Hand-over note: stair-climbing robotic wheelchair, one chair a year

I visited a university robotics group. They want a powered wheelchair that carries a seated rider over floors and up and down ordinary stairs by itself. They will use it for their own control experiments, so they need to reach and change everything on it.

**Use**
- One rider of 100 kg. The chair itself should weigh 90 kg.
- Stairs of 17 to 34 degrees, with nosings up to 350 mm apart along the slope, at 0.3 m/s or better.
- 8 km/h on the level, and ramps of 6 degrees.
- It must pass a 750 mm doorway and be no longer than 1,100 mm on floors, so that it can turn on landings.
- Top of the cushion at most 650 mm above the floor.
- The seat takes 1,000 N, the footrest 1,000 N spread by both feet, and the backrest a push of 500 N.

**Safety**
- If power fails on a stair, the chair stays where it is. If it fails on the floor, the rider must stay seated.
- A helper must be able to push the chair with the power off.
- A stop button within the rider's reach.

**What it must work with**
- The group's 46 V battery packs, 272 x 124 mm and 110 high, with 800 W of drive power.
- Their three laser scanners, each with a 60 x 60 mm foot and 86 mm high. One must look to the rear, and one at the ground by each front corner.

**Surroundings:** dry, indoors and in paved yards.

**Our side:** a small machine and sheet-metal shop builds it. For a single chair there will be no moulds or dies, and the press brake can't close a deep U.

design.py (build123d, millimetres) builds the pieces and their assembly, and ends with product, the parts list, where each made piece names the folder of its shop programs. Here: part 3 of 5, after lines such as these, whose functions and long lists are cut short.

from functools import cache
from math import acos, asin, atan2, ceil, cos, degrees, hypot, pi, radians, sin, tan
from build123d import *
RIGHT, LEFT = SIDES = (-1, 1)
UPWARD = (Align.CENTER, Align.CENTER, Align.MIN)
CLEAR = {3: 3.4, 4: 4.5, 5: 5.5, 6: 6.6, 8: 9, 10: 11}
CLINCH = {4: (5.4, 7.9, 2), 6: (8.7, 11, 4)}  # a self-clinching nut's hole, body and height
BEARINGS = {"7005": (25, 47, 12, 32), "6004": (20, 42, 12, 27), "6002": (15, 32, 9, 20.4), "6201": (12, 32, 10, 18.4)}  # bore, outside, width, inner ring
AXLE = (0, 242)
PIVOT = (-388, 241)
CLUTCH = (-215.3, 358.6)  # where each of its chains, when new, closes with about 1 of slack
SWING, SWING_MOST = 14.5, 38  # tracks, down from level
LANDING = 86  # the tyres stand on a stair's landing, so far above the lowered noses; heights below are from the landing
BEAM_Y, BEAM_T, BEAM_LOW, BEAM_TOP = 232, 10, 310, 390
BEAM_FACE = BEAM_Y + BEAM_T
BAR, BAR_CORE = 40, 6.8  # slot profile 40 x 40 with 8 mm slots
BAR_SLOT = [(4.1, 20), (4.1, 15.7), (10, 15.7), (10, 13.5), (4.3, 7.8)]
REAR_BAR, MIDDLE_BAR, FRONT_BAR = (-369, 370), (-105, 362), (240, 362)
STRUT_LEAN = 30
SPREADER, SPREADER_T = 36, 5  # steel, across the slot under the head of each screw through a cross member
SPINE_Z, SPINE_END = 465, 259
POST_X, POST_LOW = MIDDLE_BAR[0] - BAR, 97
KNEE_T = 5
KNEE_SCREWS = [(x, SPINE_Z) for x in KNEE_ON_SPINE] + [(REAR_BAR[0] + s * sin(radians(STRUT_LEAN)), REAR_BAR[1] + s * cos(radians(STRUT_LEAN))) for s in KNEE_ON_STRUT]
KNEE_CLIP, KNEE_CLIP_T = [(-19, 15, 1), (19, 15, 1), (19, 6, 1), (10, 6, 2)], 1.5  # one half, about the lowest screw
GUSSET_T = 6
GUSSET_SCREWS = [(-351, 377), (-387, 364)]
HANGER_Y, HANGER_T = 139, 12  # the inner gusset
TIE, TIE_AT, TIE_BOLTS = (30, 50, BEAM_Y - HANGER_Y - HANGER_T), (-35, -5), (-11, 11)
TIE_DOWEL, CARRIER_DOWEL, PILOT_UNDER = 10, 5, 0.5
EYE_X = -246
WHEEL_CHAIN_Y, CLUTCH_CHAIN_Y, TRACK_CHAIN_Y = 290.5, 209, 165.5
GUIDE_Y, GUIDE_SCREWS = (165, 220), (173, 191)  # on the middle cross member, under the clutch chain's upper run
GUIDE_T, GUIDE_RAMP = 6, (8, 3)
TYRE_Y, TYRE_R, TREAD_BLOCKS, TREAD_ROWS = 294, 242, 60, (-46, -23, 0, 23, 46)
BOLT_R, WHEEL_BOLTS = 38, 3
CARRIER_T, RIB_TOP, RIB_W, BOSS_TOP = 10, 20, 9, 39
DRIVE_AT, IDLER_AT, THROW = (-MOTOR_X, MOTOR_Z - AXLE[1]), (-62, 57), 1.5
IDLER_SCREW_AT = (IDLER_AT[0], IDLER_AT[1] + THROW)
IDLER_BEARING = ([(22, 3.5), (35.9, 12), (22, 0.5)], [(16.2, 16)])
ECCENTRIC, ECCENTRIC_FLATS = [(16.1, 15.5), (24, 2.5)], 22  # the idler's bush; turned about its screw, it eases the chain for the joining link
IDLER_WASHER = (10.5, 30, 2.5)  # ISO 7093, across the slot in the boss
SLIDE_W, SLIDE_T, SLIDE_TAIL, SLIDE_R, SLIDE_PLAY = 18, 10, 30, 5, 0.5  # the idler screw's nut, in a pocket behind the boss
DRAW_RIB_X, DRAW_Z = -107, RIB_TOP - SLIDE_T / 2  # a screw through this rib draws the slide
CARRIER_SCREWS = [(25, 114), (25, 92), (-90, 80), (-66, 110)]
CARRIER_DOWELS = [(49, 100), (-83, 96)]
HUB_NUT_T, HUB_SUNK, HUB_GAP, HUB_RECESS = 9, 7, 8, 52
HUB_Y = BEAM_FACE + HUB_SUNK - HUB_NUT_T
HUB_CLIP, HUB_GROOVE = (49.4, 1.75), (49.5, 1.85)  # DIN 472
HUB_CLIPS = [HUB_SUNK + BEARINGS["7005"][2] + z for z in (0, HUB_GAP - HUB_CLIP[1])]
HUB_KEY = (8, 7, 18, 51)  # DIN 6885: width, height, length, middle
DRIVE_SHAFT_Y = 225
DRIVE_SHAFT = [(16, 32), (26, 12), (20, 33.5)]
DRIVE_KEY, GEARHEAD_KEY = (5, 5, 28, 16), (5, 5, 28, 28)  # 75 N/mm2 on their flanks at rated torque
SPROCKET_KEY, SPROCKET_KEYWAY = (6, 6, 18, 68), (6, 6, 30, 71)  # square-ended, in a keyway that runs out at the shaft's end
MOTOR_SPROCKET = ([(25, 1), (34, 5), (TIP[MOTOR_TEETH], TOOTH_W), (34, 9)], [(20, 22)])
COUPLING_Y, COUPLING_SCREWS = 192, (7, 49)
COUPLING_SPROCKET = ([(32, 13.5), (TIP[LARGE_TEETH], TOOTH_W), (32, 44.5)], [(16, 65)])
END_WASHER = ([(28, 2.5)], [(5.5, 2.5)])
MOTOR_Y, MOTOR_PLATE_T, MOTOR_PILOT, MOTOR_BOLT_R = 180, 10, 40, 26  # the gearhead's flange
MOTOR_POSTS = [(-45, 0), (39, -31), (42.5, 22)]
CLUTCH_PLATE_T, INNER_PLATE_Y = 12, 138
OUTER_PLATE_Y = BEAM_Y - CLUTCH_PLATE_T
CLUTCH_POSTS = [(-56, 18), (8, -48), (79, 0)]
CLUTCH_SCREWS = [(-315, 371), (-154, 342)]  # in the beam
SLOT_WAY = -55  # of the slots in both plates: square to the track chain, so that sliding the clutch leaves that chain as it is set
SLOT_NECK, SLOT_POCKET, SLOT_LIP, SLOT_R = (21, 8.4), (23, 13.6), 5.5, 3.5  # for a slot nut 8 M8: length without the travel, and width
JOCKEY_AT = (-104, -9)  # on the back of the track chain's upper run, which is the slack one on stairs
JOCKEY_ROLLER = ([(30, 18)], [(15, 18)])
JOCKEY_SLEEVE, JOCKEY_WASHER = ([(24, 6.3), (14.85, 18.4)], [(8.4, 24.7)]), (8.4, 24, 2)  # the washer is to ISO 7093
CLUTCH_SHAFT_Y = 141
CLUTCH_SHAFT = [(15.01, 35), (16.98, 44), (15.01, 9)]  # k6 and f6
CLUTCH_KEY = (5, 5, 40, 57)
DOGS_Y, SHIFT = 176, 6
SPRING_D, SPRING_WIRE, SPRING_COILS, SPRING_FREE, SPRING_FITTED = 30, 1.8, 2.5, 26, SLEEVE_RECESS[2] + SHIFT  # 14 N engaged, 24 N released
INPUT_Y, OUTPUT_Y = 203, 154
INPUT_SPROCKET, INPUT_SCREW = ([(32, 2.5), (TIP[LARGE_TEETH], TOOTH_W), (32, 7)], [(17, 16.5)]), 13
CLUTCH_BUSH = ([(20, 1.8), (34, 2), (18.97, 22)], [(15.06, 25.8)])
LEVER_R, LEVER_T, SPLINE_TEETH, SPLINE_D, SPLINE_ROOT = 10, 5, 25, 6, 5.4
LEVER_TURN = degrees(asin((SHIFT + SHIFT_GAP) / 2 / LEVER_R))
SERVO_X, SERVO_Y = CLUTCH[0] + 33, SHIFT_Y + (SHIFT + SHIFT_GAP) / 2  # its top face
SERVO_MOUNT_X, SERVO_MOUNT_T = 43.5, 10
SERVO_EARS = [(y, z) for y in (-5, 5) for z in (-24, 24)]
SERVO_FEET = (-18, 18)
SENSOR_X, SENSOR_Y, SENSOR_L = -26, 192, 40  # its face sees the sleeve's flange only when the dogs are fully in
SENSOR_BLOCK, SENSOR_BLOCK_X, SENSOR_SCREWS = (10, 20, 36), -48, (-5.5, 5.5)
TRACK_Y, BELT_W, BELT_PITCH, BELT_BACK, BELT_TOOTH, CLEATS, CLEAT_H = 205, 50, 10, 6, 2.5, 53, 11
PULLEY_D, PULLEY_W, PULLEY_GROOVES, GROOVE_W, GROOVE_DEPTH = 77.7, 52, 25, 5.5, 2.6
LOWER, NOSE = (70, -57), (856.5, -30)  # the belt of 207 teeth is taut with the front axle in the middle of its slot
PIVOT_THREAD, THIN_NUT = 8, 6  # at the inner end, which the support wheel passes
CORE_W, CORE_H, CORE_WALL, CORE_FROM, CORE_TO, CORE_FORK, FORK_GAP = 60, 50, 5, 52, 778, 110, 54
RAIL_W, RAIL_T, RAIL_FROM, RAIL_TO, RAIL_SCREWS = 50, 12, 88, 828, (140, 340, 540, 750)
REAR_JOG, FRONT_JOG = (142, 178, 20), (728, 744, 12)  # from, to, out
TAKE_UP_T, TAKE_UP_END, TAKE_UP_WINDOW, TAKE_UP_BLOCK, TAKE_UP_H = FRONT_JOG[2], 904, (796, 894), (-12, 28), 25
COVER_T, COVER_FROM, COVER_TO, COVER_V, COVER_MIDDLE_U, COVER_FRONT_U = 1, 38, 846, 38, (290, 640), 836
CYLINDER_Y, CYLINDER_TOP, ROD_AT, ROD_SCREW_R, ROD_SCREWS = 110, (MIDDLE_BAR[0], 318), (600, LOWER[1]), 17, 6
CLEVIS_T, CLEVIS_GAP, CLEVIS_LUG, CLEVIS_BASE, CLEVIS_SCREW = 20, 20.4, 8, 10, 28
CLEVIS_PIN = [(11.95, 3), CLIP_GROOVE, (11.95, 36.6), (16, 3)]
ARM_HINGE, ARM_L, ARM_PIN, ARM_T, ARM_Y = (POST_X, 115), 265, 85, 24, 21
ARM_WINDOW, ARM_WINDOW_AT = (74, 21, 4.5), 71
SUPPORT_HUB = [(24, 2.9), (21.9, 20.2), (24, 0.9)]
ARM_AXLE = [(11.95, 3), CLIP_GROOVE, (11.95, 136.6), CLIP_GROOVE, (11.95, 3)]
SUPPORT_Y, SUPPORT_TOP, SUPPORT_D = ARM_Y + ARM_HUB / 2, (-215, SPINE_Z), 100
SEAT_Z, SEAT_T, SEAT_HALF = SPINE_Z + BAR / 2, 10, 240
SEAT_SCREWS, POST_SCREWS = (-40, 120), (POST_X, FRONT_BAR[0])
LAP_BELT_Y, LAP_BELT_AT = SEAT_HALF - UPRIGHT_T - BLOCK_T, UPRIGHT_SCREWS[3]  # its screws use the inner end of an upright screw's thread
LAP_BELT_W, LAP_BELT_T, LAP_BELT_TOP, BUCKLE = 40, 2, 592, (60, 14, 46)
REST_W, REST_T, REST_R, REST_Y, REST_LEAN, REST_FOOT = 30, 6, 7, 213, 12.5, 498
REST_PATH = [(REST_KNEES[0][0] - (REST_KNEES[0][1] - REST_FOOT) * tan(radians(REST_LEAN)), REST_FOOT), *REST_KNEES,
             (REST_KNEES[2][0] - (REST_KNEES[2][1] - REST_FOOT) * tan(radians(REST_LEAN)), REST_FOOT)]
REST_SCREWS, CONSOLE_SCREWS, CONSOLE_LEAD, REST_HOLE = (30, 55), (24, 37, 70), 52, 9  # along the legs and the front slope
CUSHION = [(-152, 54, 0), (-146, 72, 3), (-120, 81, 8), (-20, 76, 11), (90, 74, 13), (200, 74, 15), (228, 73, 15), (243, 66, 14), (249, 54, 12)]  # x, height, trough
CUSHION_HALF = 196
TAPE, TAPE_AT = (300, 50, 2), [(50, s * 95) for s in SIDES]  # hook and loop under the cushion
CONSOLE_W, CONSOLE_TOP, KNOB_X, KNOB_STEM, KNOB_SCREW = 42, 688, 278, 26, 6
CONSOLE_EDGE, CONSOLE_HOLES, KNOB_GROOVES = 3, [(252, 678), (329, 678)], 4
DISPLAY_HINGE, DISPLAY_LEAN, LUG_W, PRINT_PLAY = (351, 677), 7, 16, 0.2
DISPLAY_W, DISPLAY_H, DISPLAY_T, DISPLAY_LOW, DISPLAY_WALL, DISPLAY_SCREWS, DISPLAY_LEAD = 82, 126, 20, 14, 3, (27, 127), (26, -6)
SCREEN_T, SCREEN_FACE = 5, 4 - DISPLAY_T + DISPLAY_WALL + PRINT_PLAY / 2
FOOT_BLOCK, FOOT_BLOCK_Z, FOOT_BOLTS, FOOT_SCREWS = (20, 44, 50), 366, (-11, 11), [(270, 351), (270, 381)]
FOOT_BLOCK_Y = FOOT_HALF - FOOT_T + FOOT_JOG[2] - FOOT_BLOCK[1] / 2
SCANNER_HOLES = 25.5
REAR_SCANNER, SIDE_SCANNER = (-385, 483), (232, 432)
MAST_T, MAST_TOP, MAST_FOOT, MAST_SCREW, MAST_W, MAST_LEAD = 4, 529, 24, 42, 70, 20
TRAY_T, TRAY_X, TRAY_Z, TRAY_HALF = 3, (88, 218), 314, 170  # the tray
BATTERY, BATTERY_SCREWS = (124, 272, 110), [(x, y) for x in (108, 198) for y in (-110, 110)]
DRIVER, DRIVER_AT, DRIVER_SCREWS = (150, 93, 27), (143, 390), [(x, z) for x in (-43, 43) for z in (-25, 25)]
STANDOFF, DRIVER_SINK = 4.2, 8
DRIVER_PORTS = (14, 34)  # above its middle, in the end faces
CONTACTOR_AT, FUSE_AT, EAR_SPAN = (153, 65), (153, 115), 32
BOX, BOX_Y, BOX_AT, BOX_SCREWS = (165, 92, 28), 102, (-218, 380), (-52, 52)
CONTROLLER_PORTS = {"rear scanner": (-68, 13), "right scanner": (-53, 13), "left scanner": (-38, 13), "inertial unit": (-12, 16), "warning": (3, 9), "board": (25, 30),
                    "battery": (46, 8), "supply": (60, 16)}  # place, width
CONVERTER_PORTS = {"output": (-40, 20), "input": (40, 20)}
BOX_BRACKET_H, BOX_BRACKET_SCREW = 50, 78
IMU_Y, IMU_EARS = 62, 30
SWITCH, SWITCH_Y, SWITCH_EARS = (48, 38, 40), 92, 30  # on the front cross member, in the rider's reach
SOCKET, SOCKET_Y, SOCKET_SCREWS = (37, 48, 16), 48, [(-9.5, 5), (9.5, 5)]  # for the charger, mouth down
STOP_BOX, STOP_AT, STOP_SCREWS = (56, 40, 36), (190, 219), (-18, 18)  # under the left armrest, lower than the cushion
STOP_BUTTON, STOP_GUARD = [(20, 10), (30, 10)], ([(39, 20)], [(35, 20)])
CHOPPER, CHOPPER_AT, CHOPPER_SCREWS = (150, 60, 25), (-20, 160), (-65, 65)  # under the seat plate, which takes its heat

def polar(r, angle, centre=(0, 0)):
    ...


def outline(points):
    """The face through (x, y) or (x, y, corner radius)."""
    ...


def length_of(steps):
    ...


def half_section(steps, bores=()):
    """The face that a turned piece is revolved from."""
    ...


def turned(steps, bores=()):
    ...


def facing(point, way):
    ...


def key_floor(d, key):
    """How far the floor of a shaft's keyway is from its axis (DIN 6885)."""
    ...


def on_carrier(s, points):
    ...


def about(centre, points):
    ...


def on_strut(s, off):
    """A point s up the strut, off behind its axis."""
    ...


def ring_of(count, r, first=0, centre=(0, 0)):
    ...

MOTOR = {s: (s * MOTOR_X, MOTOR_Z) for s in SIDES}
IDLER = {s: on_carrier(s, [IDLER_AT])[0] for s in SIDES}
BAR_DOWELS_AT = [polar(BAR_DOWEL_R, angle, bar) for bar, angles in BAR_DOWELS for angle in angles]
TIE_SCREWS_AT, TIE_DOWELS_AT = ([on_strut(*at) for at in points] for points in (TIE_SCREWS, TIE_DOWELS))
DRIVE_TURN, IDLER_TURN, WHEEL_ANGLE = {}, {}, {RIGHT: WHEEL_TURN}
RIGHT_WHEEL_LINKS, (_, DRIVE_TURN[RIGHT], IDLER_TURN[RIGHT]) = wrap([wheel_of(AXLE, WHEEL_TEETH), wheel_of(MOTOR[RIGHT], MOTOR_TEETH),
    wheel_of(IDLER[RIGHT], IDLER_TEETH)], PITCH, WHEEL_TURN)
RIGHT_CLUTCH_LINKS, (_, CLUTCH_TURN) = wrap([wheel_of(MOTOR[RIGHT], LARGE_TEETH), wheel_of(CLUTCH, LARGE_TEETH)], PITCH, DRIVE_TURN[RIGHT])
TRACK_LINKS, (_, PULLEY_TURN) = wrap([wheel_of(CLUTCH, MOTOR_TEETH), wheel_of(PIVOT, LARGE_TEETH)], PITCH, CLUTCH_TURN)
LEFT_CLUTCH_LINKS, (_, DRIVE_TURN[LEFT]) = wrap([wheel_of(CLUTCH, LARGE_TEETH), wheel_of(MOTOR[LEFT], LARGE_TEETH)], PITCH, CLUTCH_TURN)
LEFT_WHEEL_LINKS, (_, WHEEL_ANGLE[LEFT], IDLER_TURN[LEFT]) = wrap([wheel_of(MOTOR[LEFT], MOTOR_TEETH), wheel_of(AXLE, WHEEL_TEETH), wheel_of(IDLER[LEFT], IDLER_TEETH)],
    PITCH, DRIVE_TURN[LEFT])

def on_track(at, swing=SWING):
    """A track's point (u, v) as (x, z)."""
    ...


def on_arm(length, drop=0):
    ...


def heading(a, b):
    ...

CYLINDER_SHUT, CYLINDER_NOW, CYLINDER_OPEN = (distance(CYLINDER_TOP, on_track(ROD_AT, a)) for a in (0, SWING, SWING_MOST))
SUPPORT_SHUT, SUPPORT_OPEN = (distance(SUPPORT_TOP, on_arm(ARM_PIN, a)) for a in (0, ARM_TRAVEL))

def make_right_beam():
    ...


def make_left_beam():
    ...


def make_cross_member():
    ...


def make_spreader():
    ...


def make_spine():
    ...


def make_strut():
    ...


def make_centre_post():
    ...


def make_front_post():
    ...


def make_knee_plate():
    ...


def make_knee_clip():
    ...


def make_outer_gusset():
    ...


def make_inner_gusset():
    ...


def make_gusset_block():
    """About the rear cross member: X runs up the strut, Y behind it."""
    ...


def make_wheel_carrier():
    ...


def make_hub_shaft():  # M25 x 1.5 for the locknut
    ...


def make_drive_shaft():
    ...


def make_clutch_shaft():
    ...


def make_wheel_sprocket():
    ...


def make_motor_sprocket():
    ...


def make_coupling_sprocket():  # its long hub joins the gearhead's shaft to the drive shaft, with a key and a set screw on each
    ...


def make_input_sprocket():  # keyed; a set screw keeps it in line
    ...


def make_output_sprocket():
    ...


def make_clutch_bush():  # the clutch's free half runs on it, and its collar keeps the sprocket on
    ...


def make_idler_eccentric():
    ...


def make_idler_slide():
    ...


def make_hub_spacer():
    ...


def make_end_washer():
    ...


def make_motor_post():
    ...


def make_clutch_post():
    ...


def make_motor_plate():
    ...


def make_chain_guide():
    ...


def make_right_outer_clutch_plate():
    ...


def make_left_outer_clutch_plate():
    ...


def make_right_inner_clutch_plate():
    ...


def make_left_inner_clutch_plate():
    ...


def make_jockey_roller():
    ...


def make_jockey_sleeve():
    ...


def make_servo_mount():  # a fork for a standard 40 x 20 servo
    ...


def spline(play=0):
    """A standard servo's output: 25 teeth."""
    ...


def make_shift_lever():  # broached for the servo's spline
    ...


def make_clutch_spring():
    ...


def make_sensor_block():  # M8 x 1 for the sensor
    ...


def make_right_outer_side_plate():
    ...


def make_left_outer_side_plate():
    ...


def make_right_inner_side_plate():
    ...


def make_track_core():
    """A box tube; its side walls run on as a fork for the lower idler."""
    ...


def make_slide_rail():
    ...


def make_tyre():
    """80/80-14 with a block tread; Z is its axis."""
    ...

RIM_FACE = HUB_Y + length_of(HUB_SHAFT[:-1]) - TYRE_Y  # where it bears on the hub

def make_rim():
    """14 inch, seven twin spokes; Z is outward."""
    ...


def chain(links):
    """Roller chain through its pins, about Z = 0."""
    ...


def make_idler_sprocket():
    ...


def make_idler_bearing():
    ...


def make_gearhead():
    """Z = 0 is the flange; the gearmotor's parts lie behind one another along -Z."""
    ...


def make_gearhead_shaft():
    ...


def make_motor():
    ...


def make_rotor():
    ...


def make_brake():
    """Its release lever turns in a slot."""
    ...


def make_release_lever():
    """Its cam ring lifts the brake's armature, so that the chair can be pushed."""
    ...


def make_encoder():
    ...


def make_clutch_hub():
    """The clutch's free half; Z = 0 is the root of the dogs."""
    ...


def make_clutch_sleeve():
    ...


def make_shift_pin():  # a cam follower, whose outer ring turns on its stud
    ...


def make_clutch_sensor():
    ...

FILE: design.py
def make_servo():
    """Standard size; Z is its output's axis, and its body lies toward -X."""
    with BuildPart() as piece:
        with BuildSketch():
            with Locations((-LEVER_R, 0)):
                RectangleRounded(40, 20, 2)
        extrude(amount=-38)
        with Locations((-LEVER_R, 0, SERVO_X - CLUTCH[0] - SERVO_MOUNT_X)):
            Box(54, 18, 2.5, align=UPWARD)
        with Locations(*[(z - LEVER_R, y) for y, z in SERVO_EARS]):
            Hole(CLEAR[3] / 2)
        Hole(6.1 / 2, 6)
    return piece.part


def make_servo_spline():
    top = 1 + LEVER_T - 0.2
    with BuildPart() as piece:
        with Locations((0, 0, -6)):
            Cylinder(SPLINE_D / 2, 7, align=UPWARD)
        extrude(outline(spline()), top)
        with Locations((0, 0, top)):
            Hole(3 / 2, 9)
    return piece.part


def eye(r, width, bore, neck):
    """A pin eye about Z, with a neck that runs along X."""
    with BuildPart() as piece:
        with BuildSketch():
            Circle(r)
            with Locations((neck / 2, 0)):
                Rectangle(abs(neck), 1.5 * r)
            Circle(bore / 2, mode=Mode.SUBTRACT)
        extrude(amount=width / 2, both=True)
    return piece.part


def along_x(d, start, end, y=0):
    return Solid.make_cylinder(d / 2, end - start, Plane((start, y, 0), z_dir=(1, 0, 0)))


def make_cylinder_housing():
    """Rear eye at the origin, the rod along X, the motor under the tube."""
    lug = eye(12, CLEVIS_GAP - 0.4, 12, 23)
    with BuildPart() as piece:
        with BuildSketch(Plane.YZ.offset(22)):
            with Locations((-27, 0)):
                RectangleRounded(108, 56, 20)
        extrude(amount=46)
        add([lug, along_x(50, 68, 165, -52), along_x(30, 165, 172, -52)])
    return piece.part


def make_cylinder_tube():
    with BuildPart() as piece:
        add([along_x(40, 68, CYLINDER_SHUT - 62), along_x(34, CYLINDER_SHUT - 62, CYLINDER_SHUT - 45)])
        add(along_x(25.1, 68, CYLINDER_SHUT), mode=Mode.SUBTRACT)
    return piece.part


def make_cylinder_rod():
    """Its rod end is at the origin."""
    end = eye(15, 16, 12, -34)
    with BuildPart() as piece:
        add([end, along_x(25, 68 - CYLINDER_SHUT, -42), along_x(19, -42, -28)])
    return piece.part


def make_support_cylinder():
    lug = eye(11, 15.6, 12, 27)
    with BuildPart() as piece:
        with BuildSketch(Plane.YZ.offset(26)):
            with Locations((-19, 0)):
                RectangleRounded(76, 36, 14)
        extrude(amount=36)
        add([lug, along_x(34, 62, 140, -38), along_x(32, 62, SUPPORT_SHUT - 40)])
        add(along_x(20.1, 66, SUPPORT_SHUT), mode=Mode.SUBTRACT)
    return piece.part


def make_support_rod():
    end = eye(10, ARM_WINDOW[1] - 0.6, 10.05, -28)
    with BuildPart() as piece:
        add([end, along_x(20, 66 - SUPPORT_SHUT, -26)])
    return piece.part


def make_support_wheel():
    r = SUPPORT_D / 2
    section = [(11, 3), (16, 3), (18, 10), (32, 10), (35, 3), (r, 3, 9), (r, 31, 9), (35, 31), (32, 23), (11, 23)]
    with BuildPart() as piece:
        revolve(Plane.XZ * outline(section), Axis.Z)
    return piece.part


def make_support_wheel_hub():
    return turned(SUPPORT_HUB, [(10.2, length_of(SUPPORT_HUB))])


def make_scanner_base():
    """60 x 60, its plug turned toward -Y."""
    with BuildPart() as piece:
        extrude(Plane.YZ * outline([(30, 0, 2), (30, 38), (-30, 38), (-30, 14), (-16, 0)]), 30, both=True)
        with Locations(*[(s * SCANNER_HOLES, 0) for s in SIDES]):
            Hole(3 / 2, 6)
        with Locations(*[facing((s * SCANNER_HOLES, -30, 26), (0, 1, 0)) for s in SIDES]):
            Hole(3 / 2, 6)
    return piece.part


def make_scanner_hood():
    with BuildPart() as piece:
        with BuildSketch(Plane.XY.offset(38)):
            RectangleRounded(60, 60, 6)
        extrude(amount=5)
        revolve(Plane.XZ * outline([(0, 43), (25, 43), (19.5, 86, 2), (0, 86)]), Axis.Z)
        with Locations((0, 0, 86)):
            Hole(2, 0.5)
    return piece.part


def make_hood_screw():
    with BuildPart() as piece:
        Cylinder(2.5, 1.5, align=UPWARD)
        with BuildSketch(Plane.XY.offset(1.5)):
            RegularPolygon(1.1, 6)
        extrude(amount=-1, mode=Mode.SUBTRACT)
    return piece.part


def make_rear_scanner_plug():
    with BuildPart() as piece:
        extrude(Plane.YZ * outline([(-30, 14), (-16, 0), (-10, 0), (-10, -10, 2), (-29, -10, 2)]), 18, both=True)
        with Locations(*[(s * 9, -19, -34) for s in SIDES]):
            Cylinder(7, 24, align=UPWARD)
    return piece.part


def make_side_scanner_plug():
    with BuildPart() as piece:
        with Locations((0, -38, 26)):
            Box(36, 16, 24)
        with Locations(*[(x, -40, 38) for x in (-11, 0, 11)]):
            Cylinder(2.2, 1.5, align=UPWARD)
    return piece.part


def make_cushion():
    """Contoured foam in a cover: a trough for each thigh."""
    sections = []
    for x, high, trough in CUSHION:
        half = [(CUSHION_HALF - 3, 0), (CUSHION_HALF, high * 0.45), (CUSHION_HALF - 2, high - 10), (CUSHION_HALF - 16, high), (145, high - trough * 0.4),
                (90, high - trough), (40, high - trough * 0.6)]
        points = [(x, y, z) for y, z in half + [(0, high - trough * 0.3)] + [(-y, z) for y, z in half[::-1]]]
        sections.append(Wire([Edge.make_spline(points, parameters=[0, 1, 2, 2.8, 4.3, 6.3, 8.3, 10, 11.7, 13.7, 15.7, 17.2, 18, 19, 20]),
            Edge.make_line(points[-1], points[0])]))
    with BuildPart() as piece:
        add([Solid.make_loft(sections[:3], True), Solid.make_loft(sections[2:6]), Solid.make_loft(sections[5:], True)])
        with Locations(*TAPE_AT):
            Box(*TAPE, align=UPWARD, mode=Mode.SUBTRACT)
    return piece.part


def make_lap_belt():
    """Buckled over the empty cushion: X is lateral, Y up."""
    y, t, top, low = LAP_BELT_Y, LAP_BELT_T, LAP_BELT_TOP, LAP_BELT_AT[1] - 12
    strap = [(y, low), (y, top, 30), (-y, top, 30), (-y, low), (t - y, low), (t - y, top - t, 30 - t), (y - t, top - t, 30 - t), (y - t, low)]
    with BuildPart() as piece:
        extrude(outline(strap), LAP_BELT_W / 2, both=True)
        with Locations((0, top - t + BUCKLE[1] / 2, 0)):
            Box(*BUCKLE)
        with Locations(facing((0, LAP_BELT_AT[1], 0), (1, 0, 0))):
            Hole(CLEAR[6] / 2)
    return piece.part


def make_cushion_tape():
    with BuildPart() as piece:
        Box(*TAPE, align=UPWARD)
    return piece.part


def make_joystick():
    with BuildPart() as piece:
        with BuildSketch(Plane.XZ):
            with BuildLine():
                Polyline((0, 33), (0, -10), (KNOB_STEM / 2, -10), (KNOB_STEM / 2, 0), (22, 0), (26, 4))
                ThreePointArc((26, 4), (23.5, 16), (24.5, 27))
                ThreePointArc((24.5, 27), (13, 31.5), (0, 33))
            make_face()
        revolve(axis=Axis.Z)
        with PolarLocations(24, KNOB_GROOVES):
            with Locations((0, 0, 16)):
                Box(2.5, 1.5, 15, mode=Mode.SUBTRACT)
    return piece.part


def make_screen():
    with BuildPart() as piece:
        with Locations((0, DISPLAY_LOW + DISPLAY_H / 2, SCREEN_FACE)):
            Box(DISPLAY_W - 2 * DISPLAY_WALL - 1.4, DISPLAY_H - 2 * DISPLAY_WALL - 1.4, SCREEN_T, align=UPWARD)
    return piece.part


def make_screen_pad():
    with BuildPart() as piece:
        with BuildSketch(Plane.XY.offset(SCREEN_FACE + SCREEN_T)):
            with Locations((0, DISPLAY_LOW + DISPLAY_H / 2)):
                Rectangle(DISPLAY_W - 10, DISPLAY_H - 10)
        extrude(amount=1.5)
    return piece.part


def make_battery():
    with BuildPart() as piece:
        Box(*BATTERY, align=UPWARD)
        fillet(piece.edges().filter_by(Axis.Z), 6)
        with Locations(*[(x - sum(TRAY_X) / 2, y) for x, y in BATTERY_SCREWS]):
            Hole(6 / 2, 12)
        with Locations((-BATTERY[0] / 2, 100, 95)):
            Box(16, 30, 14)
    return piece.part


def make_motor_drive():
    length, high, thick = DRIVER
    with BuildPart() as piece:
        Box(*DRIVER, align=UPWARD)
        with Locations((0, 0, thick)):
            with GridLocations(7, 1, 19, 1):
                Box(2, high - 12, 2, mode=Mode.SUBTRACT)
        with Locations(*[(*at, thick) for at in DRIVER_SCREWS]):
            CounterBoreHole(CLEAR[4] / 2, 4.5, DRIVER_SINK)
        with Locations(*[(s * length / 2, y, thick / 2) for s in SIDES for y in DRIVER_PORTS]):
            Box(6, 14, 22, mode=Mode.SUBTRACT)
    return piece.part


def electronics_box(ports):
    length, high, thick = BOX
    with BuildPart() as piece:
        with BuildSketch():
            RectangleRounded(length, high, 4)
        extrude(amount=thick)
        with Locations(*[(x, MIDDLE_BAR[1] - BOX_AT[1]) for x in BOX_SCREWS]):
            Hole(4 / 2, 10)
        for x, width in ports:
            with Locations((x, high / 2, thick / 2)):
                Box(width, 12, 11, mode=Mode.SUBTRACT)
    return piece.part


def make_controller():
    return electronics_box(CONTROLLER_PORTS.values())


def make_converter():
    return electronics_box(CONVERTER_PORTS.values())


def eared(size, span, d):
    """A small unit with a fixing ear at each end."""
    with BuildPart() as piece:
        Box(*size, align=UPWARD)
        fillet(piece.edges().filter_by(Axis.Z), 3)
        with BuildSketch():
            SlotCenterToCenter(2 * span, 14)
        extrude(amount=3)
        with Locations(*[(s * span, 0) for s in SIDES]):
            Hole(CLEAR[d] / 2)
    return piece.part


def make_contactor():
    return eared((48, 44, 40), EAR_SPAN, 4)


def make_main_fuse():
    return eared((50, 24, 24), EAR_SPAN, 4)


def make_inertial_unit():
    return eared((48, 38, 23), IMU_EARS, 4)


def make_main_switch():
    return eared(SWITCH, SWITCH_EARS, 4)


def make_switch_knob():
    with BuildPart() as piece:
        Cylinder(15, 4, align=UPWARD)
        Box(34, 8, 16, align=UPWARD)
        fillet(piece.faces().sort_by(Axis.Z)[-1].edges(), 2)
    return piece.part


def make_charge_socket():
    """Its mouth looks along -Y."""
    width, length, thick = SOCKET
    with BuildPart() as piece:
        Box(*SOCKET, align=UPWARD)
        with Locations(*[(s * 8, -length / 2, thick / 2) for s in SIDES]):
            Box(14, 40, 11, mode=Mode.SUBTRACT)
        with Locations(*SOCKET_SCREWS):
            Hole(CLEAR[3] / 2)
    return piece.part


def make_stop_box():
    """A collar guards its button against a knock from the side."""
    with BuildPart() as piece:
        Box(*STOP_BOX, align=UPWARD)
        fillet(piece.edges().filter_by(Axis.Z), 5)
        revolve(Pos(0, 0, STOP_BOX[2]) * half_section(*STOP_GUARD), Axis.Z)
        with Locations(*[facing((x, 0, 0), (0, 0, -1)) for x in STOP_SCREWS]):
            Hole(4 / 2, 10)
    return piece.part


def make_stop_button():
    return turned(STOP_BUTTON)


def make_brake_chopper():
    """Hangs from Z = 0, with its fins downward."""
    length, width, high = CHOPPER
    with BuildPart() as piece:
        Box(*CHOPPER, align=(Align.CENTER, Align.CENTER, Align.MAX))
        with Locations((0, 0, -high)):
            with GridLocations(1, 8, 1, 6):
                Box(length, 4, 10, mode=Mode.SUBTRACT)
        with Locations(*[(x, 0) for x in CHOPPER_SCREWS]):
            Hole(4 / 2, 10)
    return piece.part


def make_eye_bolt():  # DIN 580 M8
    with BuildPart() as piece:
        revolve(Pos(0, 0, -13) * half_section([(8, 13), (20, 6)]), Axis.Z)
        with Locations((0, 0, 18)):
            Torus(14, 4, rotation=(0, 90, 0))
    return piece.part


# ---------------------------------------------------------------- standard parts

@cache
def make_screw(standard, d, length):
    with BuildPart() as piece:
        if standard == "ISO4762":
            r, top = {3: 5.5, 4: 7, 5: 8.5, 6: 10, 8: 13, 10: 16}[d] / 2, d
            head = [(d / 2, 0), (r, 0), (r, 0.9 * d), (0.9 * r, d)]
        elif standard == "ISO10642":
            top = 0
            head = [(d / 2, -0.62 * d), (1.12 * d, 0)]
        elif standard == "ISO4026":
            top = 0
            head = [(d / 2, 0)]
        elif standard == "TAPPING":
            r, top = 0.95 * d, 0.83 * d
            head = [(d / 2, 0), (r, 0), (r, 0.48 * d), (0.65 * r, top)]
        else:
            r, top = {3: 5.7, 4: 7.6, 5: 9.5, 6: 10.5, 8: 14, 10: 17.5}[d] / 2, 0.55 * d
            head = [(d / 2, 0), (r, 0), (r, 0.1 * d), (0.78 * r, 0.38 * d), (0.45 * d, top)]
        tip = [(0.1 * d, -length), (d / 2, 0.8 * d - length)] if standard == "TAPPING" else [(0.4 * d, -length), (d / 2, 0.1 * d - length)]
        revolve(Plane.XZ * outline([(0, -length), *tip, *head, (0, top)]), Axis.Z)
        with BuildSketch(Plane.XY.offset(top)):
            RegularPolygon({"ISO4762": 0.4, "ISO4026": 0.25}.get(standard, 0.31) * d, 6, major_radius=False)
        extrude(amount=-0.4 * d, mode=Mode.SUBTRACT)
    return piece.part


@cache
def make_nut(d, standard="ISO10511"):
    """With its nylon ring, or plain (ISO 4032), or thin (ISO 4035)."""
    flats, high, whole = {4: (7, 3.2, 5), 10: (16, 8.4, 11.4), 12: (18, 10.8, 14.4)}[d]
    high = THIN_NUT if standard == "ISO4035" else high
    with BuildPart() as piece:
        with BuildSketch():
            RegularPolygon(flats / 2, 6, major_radius=False)
        extrude(amount=high)
        revolve(Plane.XZ * outline([(d / 2, 0), (flats / 2, 0), (0.6 * flats, 0.06 * flats), (0.6 * flats, high - 0.06 * flats), (flats / 2, high), (d / 2, high)]),
            Axis.Z, mode=Mode.INTERSECT)
        if standard == "ISO10511":
            revolve(Plane.XZ * outline([(d / 2, high), (0.47 * flats, high), (0.4 * flats, whole), (d / 2, whole)]), Axis.Z)
    return piece.part


def make_hub_nut():  # it locks by its nylon ring, and a socket reaches its slots in the carrier's recess
    with BuildPart() as piece:
        revolve(half_section([(38, HUB_NUT_T - 1), (32, 1)], [(25, HUB_NUT_T)]), Axis.Z)
        with PolarLocations(19, 4):
            Box(4, 5, 20, mode=Mode.SUBTRACT)
    return piece.part


@cache
def make_ring(bore, d, t):
    with BuildPart() as piece:
        Cylinder(d / 2, t, align=UPWARD)
        Hole(bore / 2)
    return piece.part


def make_dowel(d, length):
    return turned([(d, length)])


def make_insert(length):
    with BuildPart() as piece:
        Cylinder(5 / 2, length, align=(Align.CENTER, Align.CENTER, Align.MAX))
        Hole(4 / 2)
    return piece.part

def make_clinch_nut(d):
    hole, body, high = CLINCH[d]
    with BuildPart() as piece:
        Cylinder(body / 2, high, align=UPWARD)
        Cylinder(hole / 2, 0.9, align=(Align.CENTER, Align.CENTER, Align.MAX))
        Hole(d / 2)
    return piece.part


def make_grommet(d, t):
    """For a hole d in a wall t, whose face is Z = 0."""
    with BuildPart() as piece:
        with Locations((0, 0, 0), (0, 0, -t - 1)):
            Cylinder(d / 2 + 1.5, 1, align=UPWARD)
        Cylinder(d / 2, t, align=(Align.CENTER, Align.CENTER, Align.MAX))
        Hole(d / 2 - 0.7)
    return piece.part


def make_hub_clip():  # DIN 472
    d, t = HUB_CLIP
    with BuildPart() as piece:
        with BuildSketch():
            Circle(d / 2)
            with Locations((0.8, 0)):
                Circle(d / 2 - 3.6, mode=Mode.SUBTRACT)
            with Locations((d / 2, 0)):
                Rectangle(12, 12, mode=Mode.SUBTRACT)
        extrude(amount=t)
    return piece.part


def make_clip():  # DIN 6799
    with BuildPart() as piece:
        Cylinder(18.5 / 2, 1.1, align=UPWARD)
        Hole(9 / 2)
        Box(10, 7.6, 3, align=(Align.MIN, Align.CENTER, Align.CENTER), mode=Mode.SUBTRACT)
    return piece.part


@cache
def make_bearing(name, ring):
    bore, d, width, inner = BEARINGS[name]
    return turned([(inner, width)], [(bore, width)]) if ring == "inner" else turned([(d, width)], [(inner + 0.1, width)])


def make_key(key, ends=SlotOverall):
    width, high, length, _ = key
    with BuildPart() as piece:
        with BuildSketch(Plane.YZ):
            ends(length, width, rotation=90)
        extrude(amount=high)
    return piece.part


def make_slot_nut(d):
    """Z = 0 is the profile's face, X the slot's direction."""
    lip = BAR_SLOT[1][1] - BAR / 2
    with BuildPart() as piece:
        extrude(Plane.YZ * outline([(-3.9, -1), (-3.9, lip), (-6.5, lip), (-6.5, -9.8), (6.5, -9.8), (6.5, lip), (3.9, lip), (3.9, -1)]), 8, both=True)
        Hole(d / 2)
    return piece.part


# Screws, plain nuts and the clutch sensors go in with medium threadlocker, except in the printed pieces
SCREWS = {
    "Frame screw": ("ISO7380", 8, 30), "Rear frame screw": ("ISO7380", 8, 35), "Gusset screw": ("ISO7380", 8, 14), "Knee screw": ("ISO7380", 8, 16),
    "Strut screw": ("ISO4762", 8, 65), "Inner gusset screw": ("ISO4762", 8, 25), "Front post screw": ("ISO4762", 8, 65), "Centre post screw": ("ISO4762", 8, 55),
    "Gusset block screw": ("ISO4762", 8, 40), "Lower gusset screw": ("ISO7380", 8, 30), "Guide screw": ("ISO7380", 4, 16), "Coupling screw": ("ISO4026", 5, 8),
    "Sensor block screw": ("ISO10642", 4, 20), "Take-up screw": ("ISO4762", 6, 30), "Chopper screw": ("ISO10642", 4, 16),
    "Carrier screw": ("ISO4762", 8, 18), "Idler screw": ("ISO4762", 10, 50), "Shaft screw": ("ISO7380", 5, 12), "Wheel screw": ("ISO4762", 8, 16),
    "Gearhead screw": ("ISO7380", 6, 20), "Motor post screw": ("ISO4762", 6, 60), "Clutch post screw": ("ISO4762", 6, 90), "Clutch plate screw": ("ISO7380", 8, 20),
    "Servo mount screw": ("ISO4762", 5, 20), "Servo screw": ("ISO7380", 3, 10), "Lever screw": ("ISO7380", 3, 8),
    "Draw screw": ("ISO4762", 5, 25), "Jockey screw": ("ISO7380", 8, 40),
    "Sprocket screw": ("ISO7380", 5, 30), "Flange screw": ("ISO7380", 5, 12), "Rail screw": ("ISO10642", 4, 16), "Rod pin screw": ("ISO4762", 4, 16),
    "Rear side screw": ("ISO7380", 4, 30), "Middle side screw": ("ISO7380", 4, 8), "Front side screw": ("ISO7380", 4, 20), "Cover screw": ("ISO7380", 4, 6),
    "Clevis screw": ("ISO7380", 8, 20), "Support wheel screw": ("ISO7380", 10, 40), "Sprocket set screw": ("ISO4026", 4, 6), "Joystick screw": ("ISO4026", 4, 8),
    "Seat screw": ("ISO10642", 8, 20), "Post screw": ("ISO10642", 8, 70), "Block screw": ("ISO7380", 8, 25), "Upright screw": ("ISO7380", 6, 16),
    "Lap belt screw": ("ISO7380", 6, 10),
    "Bracket screw": ("ISO7380", 6, 20), "Armrest screw": ("ISO7380", 5, 16), "Lead cover screw": ("ISO7380", 4, 8), "Console screw": ("ISO4762", 4, 12),
    "Display bolt": ("ISO4762", 4, 50), "Display screw": ("TAPPING", 2.9, 9.5), "Stop box screw": ("ISO7380", 4, 16),
    "Footrest block screw": ("ISO4762", 8, 30), "Footrest screw": ("ISO4762", 8, 20), "Tread screw": ("ISO10642", 4, 10), "Mast screw": ("ISO7380", 8, 14), "Rear scanner screw": ("ISO4762", 3, 8),
    "Scanner plate screw": ("ISO7380", 6, 12), "Side scanner screw": ("ISO4762", 3, 8), "Tray screw": ("ISO7380", 6, 12), "Battery screw": ("ISO7380", 6, 12),
    "Bridge screw": ("ISO10642", 6, 20), "Drive screw": ("ISO4762", 4, 25), "Board screw": ("ISO7380", 3, 6), "Ear screw": ("ISO7380", 4, 8),
    "Box bracket screw": ("ISO7380", 8, 12), "Box screw": ("ISO7380", 4, 10), "Inertial unit screw": ("ISO4762", 4, 12),
    "Switch screw": ("ISO4762", 4, 12), "Socket screw": ("ISO4762", 3, 25),
}


# ---------------------------------------------------------------- places

X, Y, Z = Vector(1, 0, 0), Vector(0, 1, 0), Vector(0, 0, 1)
PLACES = {}


def way(angle):
    return X * cos(radians(angle)) + Z * sin(radians(angle))


def spot(at, y):
    return Vector(at[0], y, at[1])


def frame_at(origin, x_dir, z_dir):
    return Plane(origin, x_dir=x_dir, z_dir=z_dir).location


def out(s, at, y, turn=0):
    """On side s, with Z outward."""
    return frame_at(spot(at, s * y), way(turn), Y * s)


def inward(s, at, y, turn=0):
    return frame_at(spot(at, s * y), way(turn), Y * -s)


def upright_plane(at, y, turn=0):
    """With the piece's XY in the product's xz, on either side."""
    return frame_at(spot(at, y), way(turn), -Y)


def plates(y, t, at=None):
    return [upright_plane(at[s] if at else (0, 0), s * (y + t / 2) + t / 2) for s in SIDES]


def both(points, *ys, face=out, turn=0):
    """At each point and each y, on the right and then on the left; points or turn may be given by side."""
    return [face(s, at, y, turn[s] if isinstance(turn, dict) else turn) for s in SIDES for y in ys for at in (points[s] if isinstance(points, dict) else points)]


TRACK = Location(spot(PIVOT, 0), (0, SWING, 0))


def on_tracks(places):
    return [TRACK * at for at in places]


def track_flanks(points, off):
    """Off the belt's middle on both flanks of both tracks, looking away from it."""
    return on_tracks(both(points, TRACK_Y + off) + both(points, TRACK_Y - off, face=inward))


def along_leg(path, leg, t, y):
    """A sheet that follows path in xz, with its flat on that leg."""
    angle = heading(path[leg], path[leg + 1])
    return frame_at(spot(path[leg], y) - way(angle + 90) * (t / 2), way(angle), way(angle + 90))


def ups(points, z):
    return [Location((x, y, z)) for x, y in points]


def downs(points, z):
    return [Location((x, y, z), (180, 0, 0)) for x, y in points]


def fit(name, shape, places):
    PLACES[name] = places
    return [Pos(0, 0, LANDING) * at * shape for at in places]


def screws(name, places):
    return fit(name, make_screw(*SCREWS[name]), places)


def one(at):
    return {s: [at[s]] for s in SIDES}


UP_STRUT, BEHIND_STRUT = way(90 - STRUT_LEAN), way(180 - STRUT_LEAN)
HALF_TURN = {RIGHT: 0, LEFT: 180}
WHEEL_Y = BEAM_FACE + BOSS_TOP
CARRIER_AT = {s: on_carrier(s, CARRIER_SCREWS) for s in SIDES}
POSTS_AT = {s: about(MOTOR[s], MOTOR_POSTS) for s in SIDES}
GEARMOTORS = both(one(MOTOR), MOTOR_Y, turn=HALF_TURN)
SERVOS = [frame_at((SERVO_X, s * SERVO_Y, CLUTCH[1] + LEVER_R), Z, -X) for s in SIDES]
LEVERS = [frame_at((SERVO_X - 1, s * SERVO_Y, CLUTCH[1] + LEVER_R), Y * (-s * sin(radians(LEVER_TURN))) - Z * cos(radians(LEVER_TURN)), -X) for s in SIDES]
PULLEY_Y = TRACK_Y - PULLEY_W / 2
SEAT_YS = (PULLEY_Y, PULLEY_Y + PULLEY_W - BEARINGS["6201"][2])
FLANK, REAR_FLANK, FRONT_FLANK = (CORE_W / 2 + more for more in (0, REAR_JOG[2], FRONT_JOG[2]))
ROD_END, LOWER_AT, NOSE_AT = map(on_track, (ROD_AT, LOWER, NOSE))
ARM_PIN_AT, SUPPORT_WHEEL = on_arm(ARM_PIN), on_arm(ARM_L)
CYLINDER_WAY, SUPPORT_WAY = heading(CYLINDER_TOP, ROD_END), heading(SUPPORT_TOP, ARM_PIN_AT)
CLEVIS_YS = [s * CYLINDER_Y + k * CLEVIS_SCREW for s in SIDES for k in SIDES]
CLEVIS_PIN_Y = CYLINDER_Y + CLEVIS_PIN[2][1] / 2 + length_of(CLEVIS_PIN[:2])
ARM_AXLE_HALF = length_of(ARM_AXLE) / 2
DISPLAY = frame_at(spot(DISPLAY_HINGE, -REST_Y), Y, way(DISPLAY_LEAN))
REAR_SCANNER_AT = [Location((REAR_SCANNER[0], 0, REAR_SCANNER[1]), (0, 0, 90))]
SIDE_SCANNERS_AT = both([SIDE_SCANNER], BEAM_Y, turn=HALF_TURN)
REST_LEGS = [polar(REST_T / 2, -REST_LEAN, polar(s, 90 - REST_LEAN, REST_PATH[leg])) for leg in (0, -1) for s in REST_SCREWS]
SWITCH_AT = frame_at(spot(FRONT_BAR, SWITCH_Y) + Z * (BAR / 2), Y, Z)
SOCKET_AT = frame_at(spot(FRONT_BAR, SOCKET_Y) + X * (BAR / 2) - Z * SOCKET_SCREWS[0][1], Y, X)
COVER_SPOTS = [([(u, COVER_V) for u in COVER_MIDDLE_U], FLANK), ([(COVER_FRONT_U, COVER_V)], FRONT_FLANK)]
SUNK = 0.04  # of a countersunk head
TIES = [upright_plane(REAR_BAR, s * (BEAM_Y - TIE[2] / 2), 90 - STRUT_LEAN) for s in SIDES]
SPREADERS = [frame_at(spot(bar, 0) + n * (BAR / 2), Y, n) for bar, n in ((REAR_BAR, -UP_STRUT), (MIDDLE_BAR, X), (FRONT_BAR, -Z))]
TAKE_UP_YS = [s * (TRACK_Y + side * (FLANK + TAKE_UP_T / 2)) for side in (1, -1) for s in SIDES]
SPRING_Y = INPUT_Y - SPRING_FITTED
JOCKEY = about(CLUTCH, [JOCKEY_AT])[0]
NUT_SUNK = SLOT_LIP - (BAR / 2 - BAR_SLOT[1][1])  # a clutch plate's lips are so much thicker than the slot profile's

if __name__ == "__main__":
    assembly = Compound(children=[
        *fit("Right beam", make_right_beam(), plates(BEAM_Y, BEAM_T)[:1]),  # Right beam
        *fit("Left beam", make_left_beam(), plates(BEAM_Y, BEAM_T)[1:]),  # Left beam
        *fit("Cross member", make_cross_member(), [upright_plane(at, 0, turn) for at, turn in ((REAR_BAR, -STRUT_LEAN), (MIDDLE_BAR, 90), (FRONT_BAR, 0))]),  # Cross member
        *fit("Spine", make_spine(), [frame_at((0, 0, SPINE_Z), Y, X)]),  # Spine
        *fit("Strut", make_strut(), [frame_at(spot(REAR_BAR, 0), Y, UP_STRUT)]),  # Strut
        *fit("Centre post", make_centre_post(), ups([(POST_X, 0)], POST_LOW)),  # Centre post
        *fit("Front post", make_front_post(), ups([(FRONT_BAR[0], 0)], FRONT_BAR[1] + BAR / 2)),  # Front post
        *fit("Knee plate", make_knee_plate(), plates(BAR / 2, KNEE_T)),  # Knee plate
        *fit("Knee clip", make_knee_clip(), both(KNEE_SCREWS[2:3], BAR / 2 + KNEE_T, turn=90 - STRUT_LEAN)),  # Knee clip
        *fit("Outer gusset", make_outer_gusset(), plates(BEAM_FACE, GUSSET_T)),  # Outer gusset
        *fit("Inner gusset", make_inner_gusset(), plates(HANGER_Y, HANGER_T)),  # Inner gusset
        *fit("Gusset block", make_gusset_block(), TIES),  # Gusset block
        *fit("Block dowel", make_dowel(TIE_DOWEL, 20), both(TIE_DOWELS_AT, BEAM_FACE - 20)),  # Block dowel
        *fit("Gusset dowel", make_dowel(TIE_DOWEL, 20), both(TIE_DOWELS_AT, HANGER_Y + HANGER_T + 10, face=inward)),  # Gusset dowel
        *fit("Spreader", make_spreader(), SPREADERS),  # Spreader
        *fit("Bar dowel", make_dowel(8, 20), both(BAR_DOWELS_AT, BEAM_FACE - 20)),  # Bar dowel
        *screws("Frame screw", both([MIDDLE_BAR, FRONT_BAR], BEAM_FACE)),  # Frame screw
        *screws("Rear frame screw", both([REAR_BAR], BEAM_FACE + GUSSET_T)),  # Rear frame screw
        *screws("Gusset screw", both(GUSSET_SCREWS, BEAM_FACE + GUSSET_T)),  # Gusset screw
        *screws("Lower gusset screw", both(TIE_SCREWS_AT, BEAM_FACE + GUSSET_T)),  # Lower gusset screw
        *screws("Gusset block screw", [at * facing((-BAR / 2 - TIE[0], 0, z), (-1, 0, 0)) for at in TIES for z in TIE_BOLTS]),  # Gusset block screw
        *screws("Knee screw", both(KNEE_SCREWS[:2] + KNEE_SCREWS[3:], BAR / 2 + KNEE_T) + [at * Pos(0, 0, KNEE_CLIP_T) for at in PLACES["Knee clip"]]),  # Knee screw
        *screws("Strut screw", [SPREADERS[0] * Pos(0, 0, SPREADER_T)]),  # Strut screw
        *screws("Inner gusset screw", both(TIE_SCREWS_AT, HANGER_Y, face=inward)),  # Inner gusset screw
        *screws("Front post screw", [SPREADERS[2] * Pos(0, 0, SPREADER_T)]),  # Front post screw
        *screws("Centre post screw", [SPREADERS[1] * Pos(0, 0, SPREADER_T)]),  # Centre post screw
        *fit("Spine nut", make_slot_nut(8), both(KNEE_SCREWS[:2], BAR / 2) + ups([(x, 0) for x in (EYE_X, *SEAT_SCREWS)], SEAT_Z)),  # Spine nut
        *fit("Strut nut", make_slot_nut(8), both(KNEE_SCREWS[2:], BAR / 2, turn=90 - STRUT_LEAN) + [frame_at(spot(on_strut(MAST_SCREW, BAR / 2), 0), UP_STRUT, BEHIND_STRUT)]),  # Strut nut
        *fit("Post nut", make_slot_nut(8), [frame_at((POST_X + BAR / 2, 0, MIDDLE_BAR[1]), Z, X)]),  # Post nut
        *fit("Rear nut", make_slot_nut(8), [at * frame_at((-BAR / 2, 0, z), Z, -X) for at in TIES for z in TIE_BOLTS]),  # Rear nut
        *fit("Middle nut", make_slot_nut(8), [frame_at(spot(MIDDLE_BAR, y) + n * (BAR / 2), Y, n) for y, n in [(y, -Z) for y in CLEVIS_YS] + [(s * BOX_BRACKET_SCREW, -X) for s in SIDES]]),  # Middle nut
        *fit("Small nut", make_slot_nut(4), [frame_at(spot(MIDDLE_BAR, IMU_Y + s * IMU_EARS) + Z * (BAR / 2), Y, Z) for s in SIDES]),  # Small nut
        *fit("Guide nut", make_slot_nut(4), [frame_at(spot(MIDDLE_BAR, s * y) + Z * (BAR / 2), Y, Z) for s in SIDES for y in GUIDE_SCREWS]),  # Guide nut
        *fit("Front nut", make_slot_nut(8), [frame_at(spot(FRONT_BAR, s * FOOT_BLOCK_Y + y) + X * (BAR / 2), Y, X) for s in SIDES for y in FOOT_BOLTS]),  # Front nut
        *fit("Switch nut", make_slot_nut(4), [SWITCH_AT * Pos(s * SWITCH_EARS, 0) for s in SIDES]),  # Switch nut
        *fit("Socket nut", make_slot_nut(3), [SOCKET_AT * Pos(at) for at in SOCKET_SCREWS]),  # Socket nut
        *fit("Eye washer", make_ring(8.4, 16, 1.6), ups([(EYE_X, 0)], SEAT_Z)),  # Eye washer
        *fit("Eye bolt", make_eye_bolt(), ups([(EYE_X, 0)], SEAT_Z + 1.6)),  # Eye bolt

        *fit("Wheel carrier", make_wheel_carrier(), both([AXLE], BEAM_FACE, turn=HALF_TURN)),  # Wheel carrier
        *screws("Carrier screw", both(CARRIER_AT, BEAM_FACE + CARRIER_T)),  # Carrier screw
        *fit("Carrier dowel", make_dowel(CARRIER_DOWEL, 16), both({s: on_carrier(s, CARRIER_DOWELS) for s in SIDES}, BEAM_Y + 1)),  # Carrier dowel
        *fit("Hub bearing outer ring", make_bearing("7005", "outer"), both([AXLE], BEAM_FACE + HUB_SUNK, WHEEL_Y - BEARINGS["7005"][2])),  # Hub bearing outer ring
        *fit("Hub bearing inner ring", make_bearing("7005", "inner"), both([AXLE], BEAM_FACE + HUB_SUNK, WHEEL_Y - BEARINGS["7005"][2])),  # Hub bearing inner ring
        *fit("Hub clip", make_hub_clip(), both([AXLE], *[BEAM_FACE + z for z in HUB_CLIPS])),  # Hub clip
        *fit("Hub spacer", make_hub_spacer(), both([AXLE], WHEEL_Y - BEARINGS["7005"][2] - HUB_GAP)),  # Hub spacer
        *fit("Hub shaft", make_hub_shaft(), both([AXLE], HUB_Y, turn=WHEEL_ANGLE)),  # Hub shaft
        *fit("Hub key", make_key(HUB_KEY), [at * Pos(key_floor(25, HUB_KEY), 0, HUB_KEY[3]) for at in PLACES["Hub shaft"]]),  # Hub key
        *fit("Hub nut", make_hub_nut(), both([AXLE], HUB_Y)),  # Hub nut
        *fit("Wheel sprocket", make_wheel_sprocket(), both([AXLE], WHEEL_Y, turn=WHEEL_ANGLE)),  # Wheel sprocket
        *fit("Rim", make_rim(), both([AXLE], TYRE_Y, turn=WHEEL_ANGLE)),  # Rim
        *fit("Tyre", make_tyre(), PLACES["Rim"]),  # Tyre
        *screws("Wheel screw", [rim * Pos(*at, RIM_FACE + 7) for rim in PLACES["Rim"] for at in ring_of(WHEEL_BOLTS, BOLT_R)]),  # Wheel screw
        *fit("Idler sprocket", make_idler_sprocket(), both(one(IDLER), WHEEL_CHAIN_Y - 6, turn=IDLER_TURN)),  # Idler sprocket
        *fit("Idler bearing", make_idler_bearing(), both(one(IDLER), WHEEL_Y)),  # Idler bearing
        *fit("Idler eccentric", make_idler_eccentric(), both(one(IDLER), WHEEL_Y + length_of(IDLER_BEARING[0]) - ECCENTRIC[0][1], turn=HALF_TURN)),  # Idler eccentric
        *screws("Idler screw", [at * Pos(0, THROW, length_of(ECCENTRIC)) for at in PLACES["Idler eccentric"]]),  # Idler screw
        *fit("Idler washer", make_ring(*IDLER_WASHER), [at * Pos(*IDLER_SCREW_AT, BOSS_TOP - IDLER_WASHER[2]) for at in PLACES["Wheel carrier"]]),  # Idler washer
        *fit("Idler slide", make_idler_slide(), [at * Pos(*IDLER_SCREW_AT, RIB_TOP - SLIDE_T) for at in PLACES["Wheel carrier"]]),  # Idler slide
        *screws("Draw screw", [at * facing((DRAW_RIB_X - RIB_W / 2, IDLER_SCREW_AT[1], DRAW_Z), (-1, 0, 0)) for at in PLACES["Wheel carrier"]]),  # Draw screw
        *fit("Drive bearing outer ring", make_bearing("6004", "outer"), both(one(MOTOR), WHEEL_Y - BEARINGS["6004"][2])),  # Drive bearing outer ring
        *fit("Drive bearing inner ring", make_bearing("6004", "inner"), PLACES["Drive bearing outer ring"]),  # Drive bearing inner ring
        *fit("Drive shaft", make_drive_shaft(), both(one(MOTOR), DRIVE_SHAFT_Y, turn=DRIVE_TURN)),  # Drive shaft
        *fit("Drive key", make_key(DRIVE_KEY), [at * Pos(key_floor(DRIVE_SHAFT[0][0], DRIVE_KEY), 0, DRIVE_KEY[3]) for at in PLACES["Drive shaft"]]),  # Drive key
        *fit("Sprocket key", make_key(SPROCKET_KEY, Rectangle), [at * Pos(key_floor(DRIVE_SHAFT[-1][0], SPROCKET_KEY), 0, SPROCKET_KEY[3]) for at in PLACES["Drive shaft"]]),  # Sprocket key
        *fit("Motor sprocket", make_motor_sprocket(), both(one(MOTOR), WHEEL_Y, turn=DRIVE_TURN)),  # Motor sprocket
        *fit("End washer", make_end_washer(), both(one(MOTOR), WHEEL_Y + length_of(MOTOR_SPROCKET[0]))),  # End washer
        *screws("Shaft screw", [at * Pos(0, 0, length_of(END_WASHER[0])) for at in PLACES["End washer"]]),  # Shaft screw
        *fit("Coupling sprocket", make_coupling_sprocket(), both(one(MOTOR), COUPLING_Y, turn=DRIVE_TURN)),  # Coupling sprocket
        *screws("Coupling screw", [at * facing((0, -COUPLING_SPROCKET[0][0][0] / 2, z), (0, -1, 0)) for at in PLACES["Coupling sprocket"] for z in COUPLING_SCREWS]),  # Coupling screw
        *fit("Motor plate", make_motor_plate(), plates(MOTOR_Y, MOTOR_PLATE_T, MOTOR)),  # Motor plate
        *fit("Motor post", make_motor_post(), both(POSTS_AT, MOTOR_Y + MOTOR_PLATE_T)),  # Motor post
        *screws("Motor post screw", both(POSTS_AT, MOTOR_Y, face=inward)),  # Motor post screw
        *screws("Gearhead screw", both({s: ring_of(4, MOTOR_BOLT_R, 45, MOTOR[s]) for s in SIDES}, MOTOR_Y + MOTOR_PLATE_T)),  # Gearhead screw
        *fit("Gearhead", make_gearhead(), GEARMOTORS),  # Gearhead
        *fit("Gearhead shaft", make_gearhead_shaft(), both(one(MOTOR), MOTOR_Y, turn=DRIVE_TURN)),  # Gearhead shaft
        *fit("Motor", make_motor(), GEARMOTORS),  # Motor
        *fit("Rotor", make_rotor(), GEARMOTORS),  # Rotor
        *fit("Brake", make_brake(), GEARMOTORS),  # Brake
        *fit("Release lever", make_release_lever(), GEARMOTORS),  # Release lever
        *fit("Encoder", make_encoder(), GEARMOTORS),  # Encoder
        *fit("Right wheel chain", chain(RIGHT_WHEEL_LINKS), [upright_plane((0, 0), -WHEEL_CHAIN_Y)]),  # Right wheel chain
        *fit("Left wheel chain", chain(LEFT_WHEEL_LINKS), [upright_plane((0, 0), WHEEL_CHAIN_Y)]),  # Left wheel chain
        *fit("Right clutch chain", chain(RIGHT_CLUTCH_LINKS), [upright_plane((0, 0), -CLUTCH_CHAIN_Y)]),  # Right clutch chain
        *fit("Left clutch chain", chain(LEFT_CLUTCH_LINKS), [upright_plane((0, 0), CLUTCH_CHAIN_Y)]),  # Left clutch chain
        *fit("Track chain", chain(TRACK_LINKS), plates(TRACK_CHAIN_Y, 0)),  # Track chain
        *fit("Chain guide", make_chain_guide(), both([(MIDDLE_BAR[0], MIDDLE_BAR[1] + BAR / 2)], GUIDE_Y[0], turn=HALF_TURN)),  # Chain guide
        *screws("Guide screw", [at * Pos(0, 0, GUIDE_T) for at in PLACES["Guide nut"]]),  # Guide screw

        *fit("Right outer clutch plate", make_right_outer_clutch_plate(), [out(RIGHT, CLUTCH, OUTER_PLATE_Y)]),  # Right outer clutch plate
        *fit("Left outer clutch plate", make_left_outer_clutch_plate(), [out(LEFT, CLUTCH, OUTER_PLATE_Y)]),  # Left outer clutch plate
        *fit("Right inner clutch plate", make_right_inner_clutch_plate(), [out(RIGHT, CLUTCH, INNER_PLATE_Y)]),  # Right inner clutch plate
        *fit("Left inner clutch plate", make_left_inner_clutch_plate(), [out(LEFT, CLUTCH, INNER_PLATE_Y)]),  # Left inner clutch plate
        *fit("Clutch post", make_clutch_post(), both(about(CLUTCH, CLUTCH_POSTS), INNER_PLATE_Y + CLUTCH_PLATE_T)),  # Clutch post

        *screws("Clutch post screw", both(about(CLUTCH, CLUTCH_POSTS), INNER_PLATE_Y, face=inward)),  # Clutch post screw
        *screws("Clutch plate screw", both(CLUTCH_SCREWS, BEAM_FACE)),  # Clutch plate screw
        *fit("Clutch plate nut", make_slot_nut(8), both(CLUTCH_SCREWS, BEAM_Y - NUT_SUNK, turn=SLOT_WAY)),  # Clutch plate nut
        *fit("Jockey nut", make_slot_nut(8), both([JOCKEY], INNER_PLATE_Y + CLUTCH_PLATE_T - NUT_SUNK, turn=SLOT_WAY)),  # Jockey nut
        *fit("Jockey sleeve", make_jockey_sleeve(), both([JOCKEY], INNER_PLATE_Y + CLUTCH_PLATE_T)),  # Jockey sleeve
        *fit("Jockey roller", make_jockey_roller(), both([JOCKEY], TRACK_CHAIN_Y - length_of(JOCKEY_ROLLER[0]) / 2)),  # Jockey roller
        *fit("Jockey washer", make_ring(*JOCKEY_WASHER), [at * Pos(0, 0, length_of(JOCKEY_SLEEVE[0])) for at in PLACES["Jockey sleeve"]]),  # Jockey washer
        *screws("Jockey screw", [at * Pos(0, 0, JOCKEY_WASHER[2]) for at in PLACES["Jockey washer"]]),  # Jockey screw
        *fit("Clutch bearing outer ring", make_bearing("6002", "outer"), both([CLUTCH], CLUTCH_SHAFT_Y, OUTER_PLATE_Y)),  # Clutch bearing outer ring
        *fit("Clutch bearing inner ring", make_bearing("6002", "inner"), PLACES["Clutch bearing outer ring"]),  # Clutch bearing inner ring
        *fit("Clutch shaft", make_clutch_shaft(), both([CLUTCH], CLUTCH_SHAFT_Y, turn=CLUTCH_TURN)),  # Clutch shaft
        *fit("Clutch key", make_key(CLUTCH_KEY), [at * Pos(key_floor(17, CLUTCH_KEY), 0, CLUTCH_KEY[3]) for at in PLACES["Clutch shaft"]]),  # Clutch key
        *fit("Input sprocket", make_input_sprocket(), both([CLUTCH], INPUT_Y, turn=CLUTCH_TURN)),  # Input sprocket
        *screws("Sprocket set screw", [at * facing((0, -CLUTCH_SHAFT[1][0] / 2 - 6, INPUT_SCREW), (0, -1, 0)) for at in PLACES["Input sprocket"]]),  # Sprocket set screw
        *fit("Output sprocket", make_output_sprocket(), both([CLUTCH], OUTPUT_Y, turn=CLUTCH_TURN)),  # Output sprocket
        *fit("Clutch hub", make_clutch_hub(), both([CLUTCH], DOGS_Y, turn=CLUTCH_TURN)),  # Clutch hub
        *fit("Clutch bush", make_clutch_bush(), both([CLUTCH], OUTPUT_Y - length_of(CLUTCH_BUSH[0][:2]))),  # Clutch bush
        *fit("Clutch sleeve", make_clutch_sleeve(), PLACES["Clutch hub"]),  # Clutch sleeve
        *fit("Clutch spring", make_clutch_spring(), both([CLUTCH], SPRING_Y)),  # Clutch spring
        *fit("Sensor block", make_sensor_block(), both(about(CLUTCH, [(SENSOR_BLOCK_X, 0)]), OUTER_PLATE_Y, face=inward)),  # Sensor block
        *screws("Sensor block screw", both(about(CLUTCH, [(SENSOR_BLOCK_X, z) for z in SENSOR_SCREWS]), BEAM_Y - 0.27)),  # Sensor block screw
        *fit("Clutch sensor", make_clutch_sensor(), [facing(spot(CLUTCH, s * SENSOR_Y) + X * SENSOR_X, -X) for s in SIDES]),  # Clutch sensor
        *fit("Servo mount", make_servo_mount(), [frame_at(spot(CLUTCH, s * (INNER_PLATE_Y + CLUTCH_PLATE_T)) + X * SERVO_MOUNT_X, Y * s, X) for s in SIDES]),  # Servo mount
        *screws("Servo mount screw", both(about(CLUTCH, [(SERVO_MOUNT_X + SERVO_MOUNT_T / 2, z) for z in SERVO_FEET]), INNER_PLATE_Y, face=inward)),  # Servo mount screw
        *fit("Servo", make_servo(), SERVOS),  # Servo
        *fit("Servo spline", make_servo_spline(), [at * Pos(0, 0, -1) for at in LEVERS]),  # Servo spline
        *screws("Servo screw", [facing((CLUTCH[0] + SERVO_MOUNT_X - 2.5, s * SERVO_Y + y, CLUTCH[1] + z), -X) for s in SIDES for y, z in SERVO_EARS]),  # Servo screw
        *fit("Shift lever", make_shift_lever(), LEVERS),  # Shift lever
        *fit("Lever washer", make_ring(3.2, 7, 0.5), [at * Pos(0, 0, LEVER_T) for at in LEVERS]),  # Lever washer
        *screws("Lever screw", [at * Pos(0, 0, 0.5) for at in PLACES["Lever washer"]]),  # Lever screw
        *fit("Shift pin", make_shift_pin(), [at * Pos(LEVER_R, 0, 0) for at in LEVERS]),  # Shift pin

        *fit("Track core", make_track_core(), on_tracks(Pos(0, s * TRACK_Y, LOWER[1]) for s in SIDES)),  # Track core
        *fit("Slide rail", make_slide_rail(), on_tracks(downs([(0, s * TRACK_Y) for s in SIDES], LOWER[1] - CORE_H / 2))),  # Slide rail
        *screws("Rail screw", [at * Pos(u, 0, RAIL_T - 0.52) for at in PLACES["Slide rail"] for u in RAIL_SCREWS]),  # Rail screw
        *fit("Right outer side plate", make_right_outer_side_plate(), [TRACK * out(RIGHT, (0, 0), TRACK_Y + FLANK)]),  # Right outer side plate
        *fit("Left outer side plate", make_left_outer_side_plate(), [TRACK * out(LEFT, (0, 0), TRACK_Y + FLANK)]),  # Left outer side plate
        *fit("Right inner side plate", make_right_inner_side_plate(), [TRACK * inward(RIGHT, (0, 0), TRACK_Y - FLANK)]),  # Right inner side plate
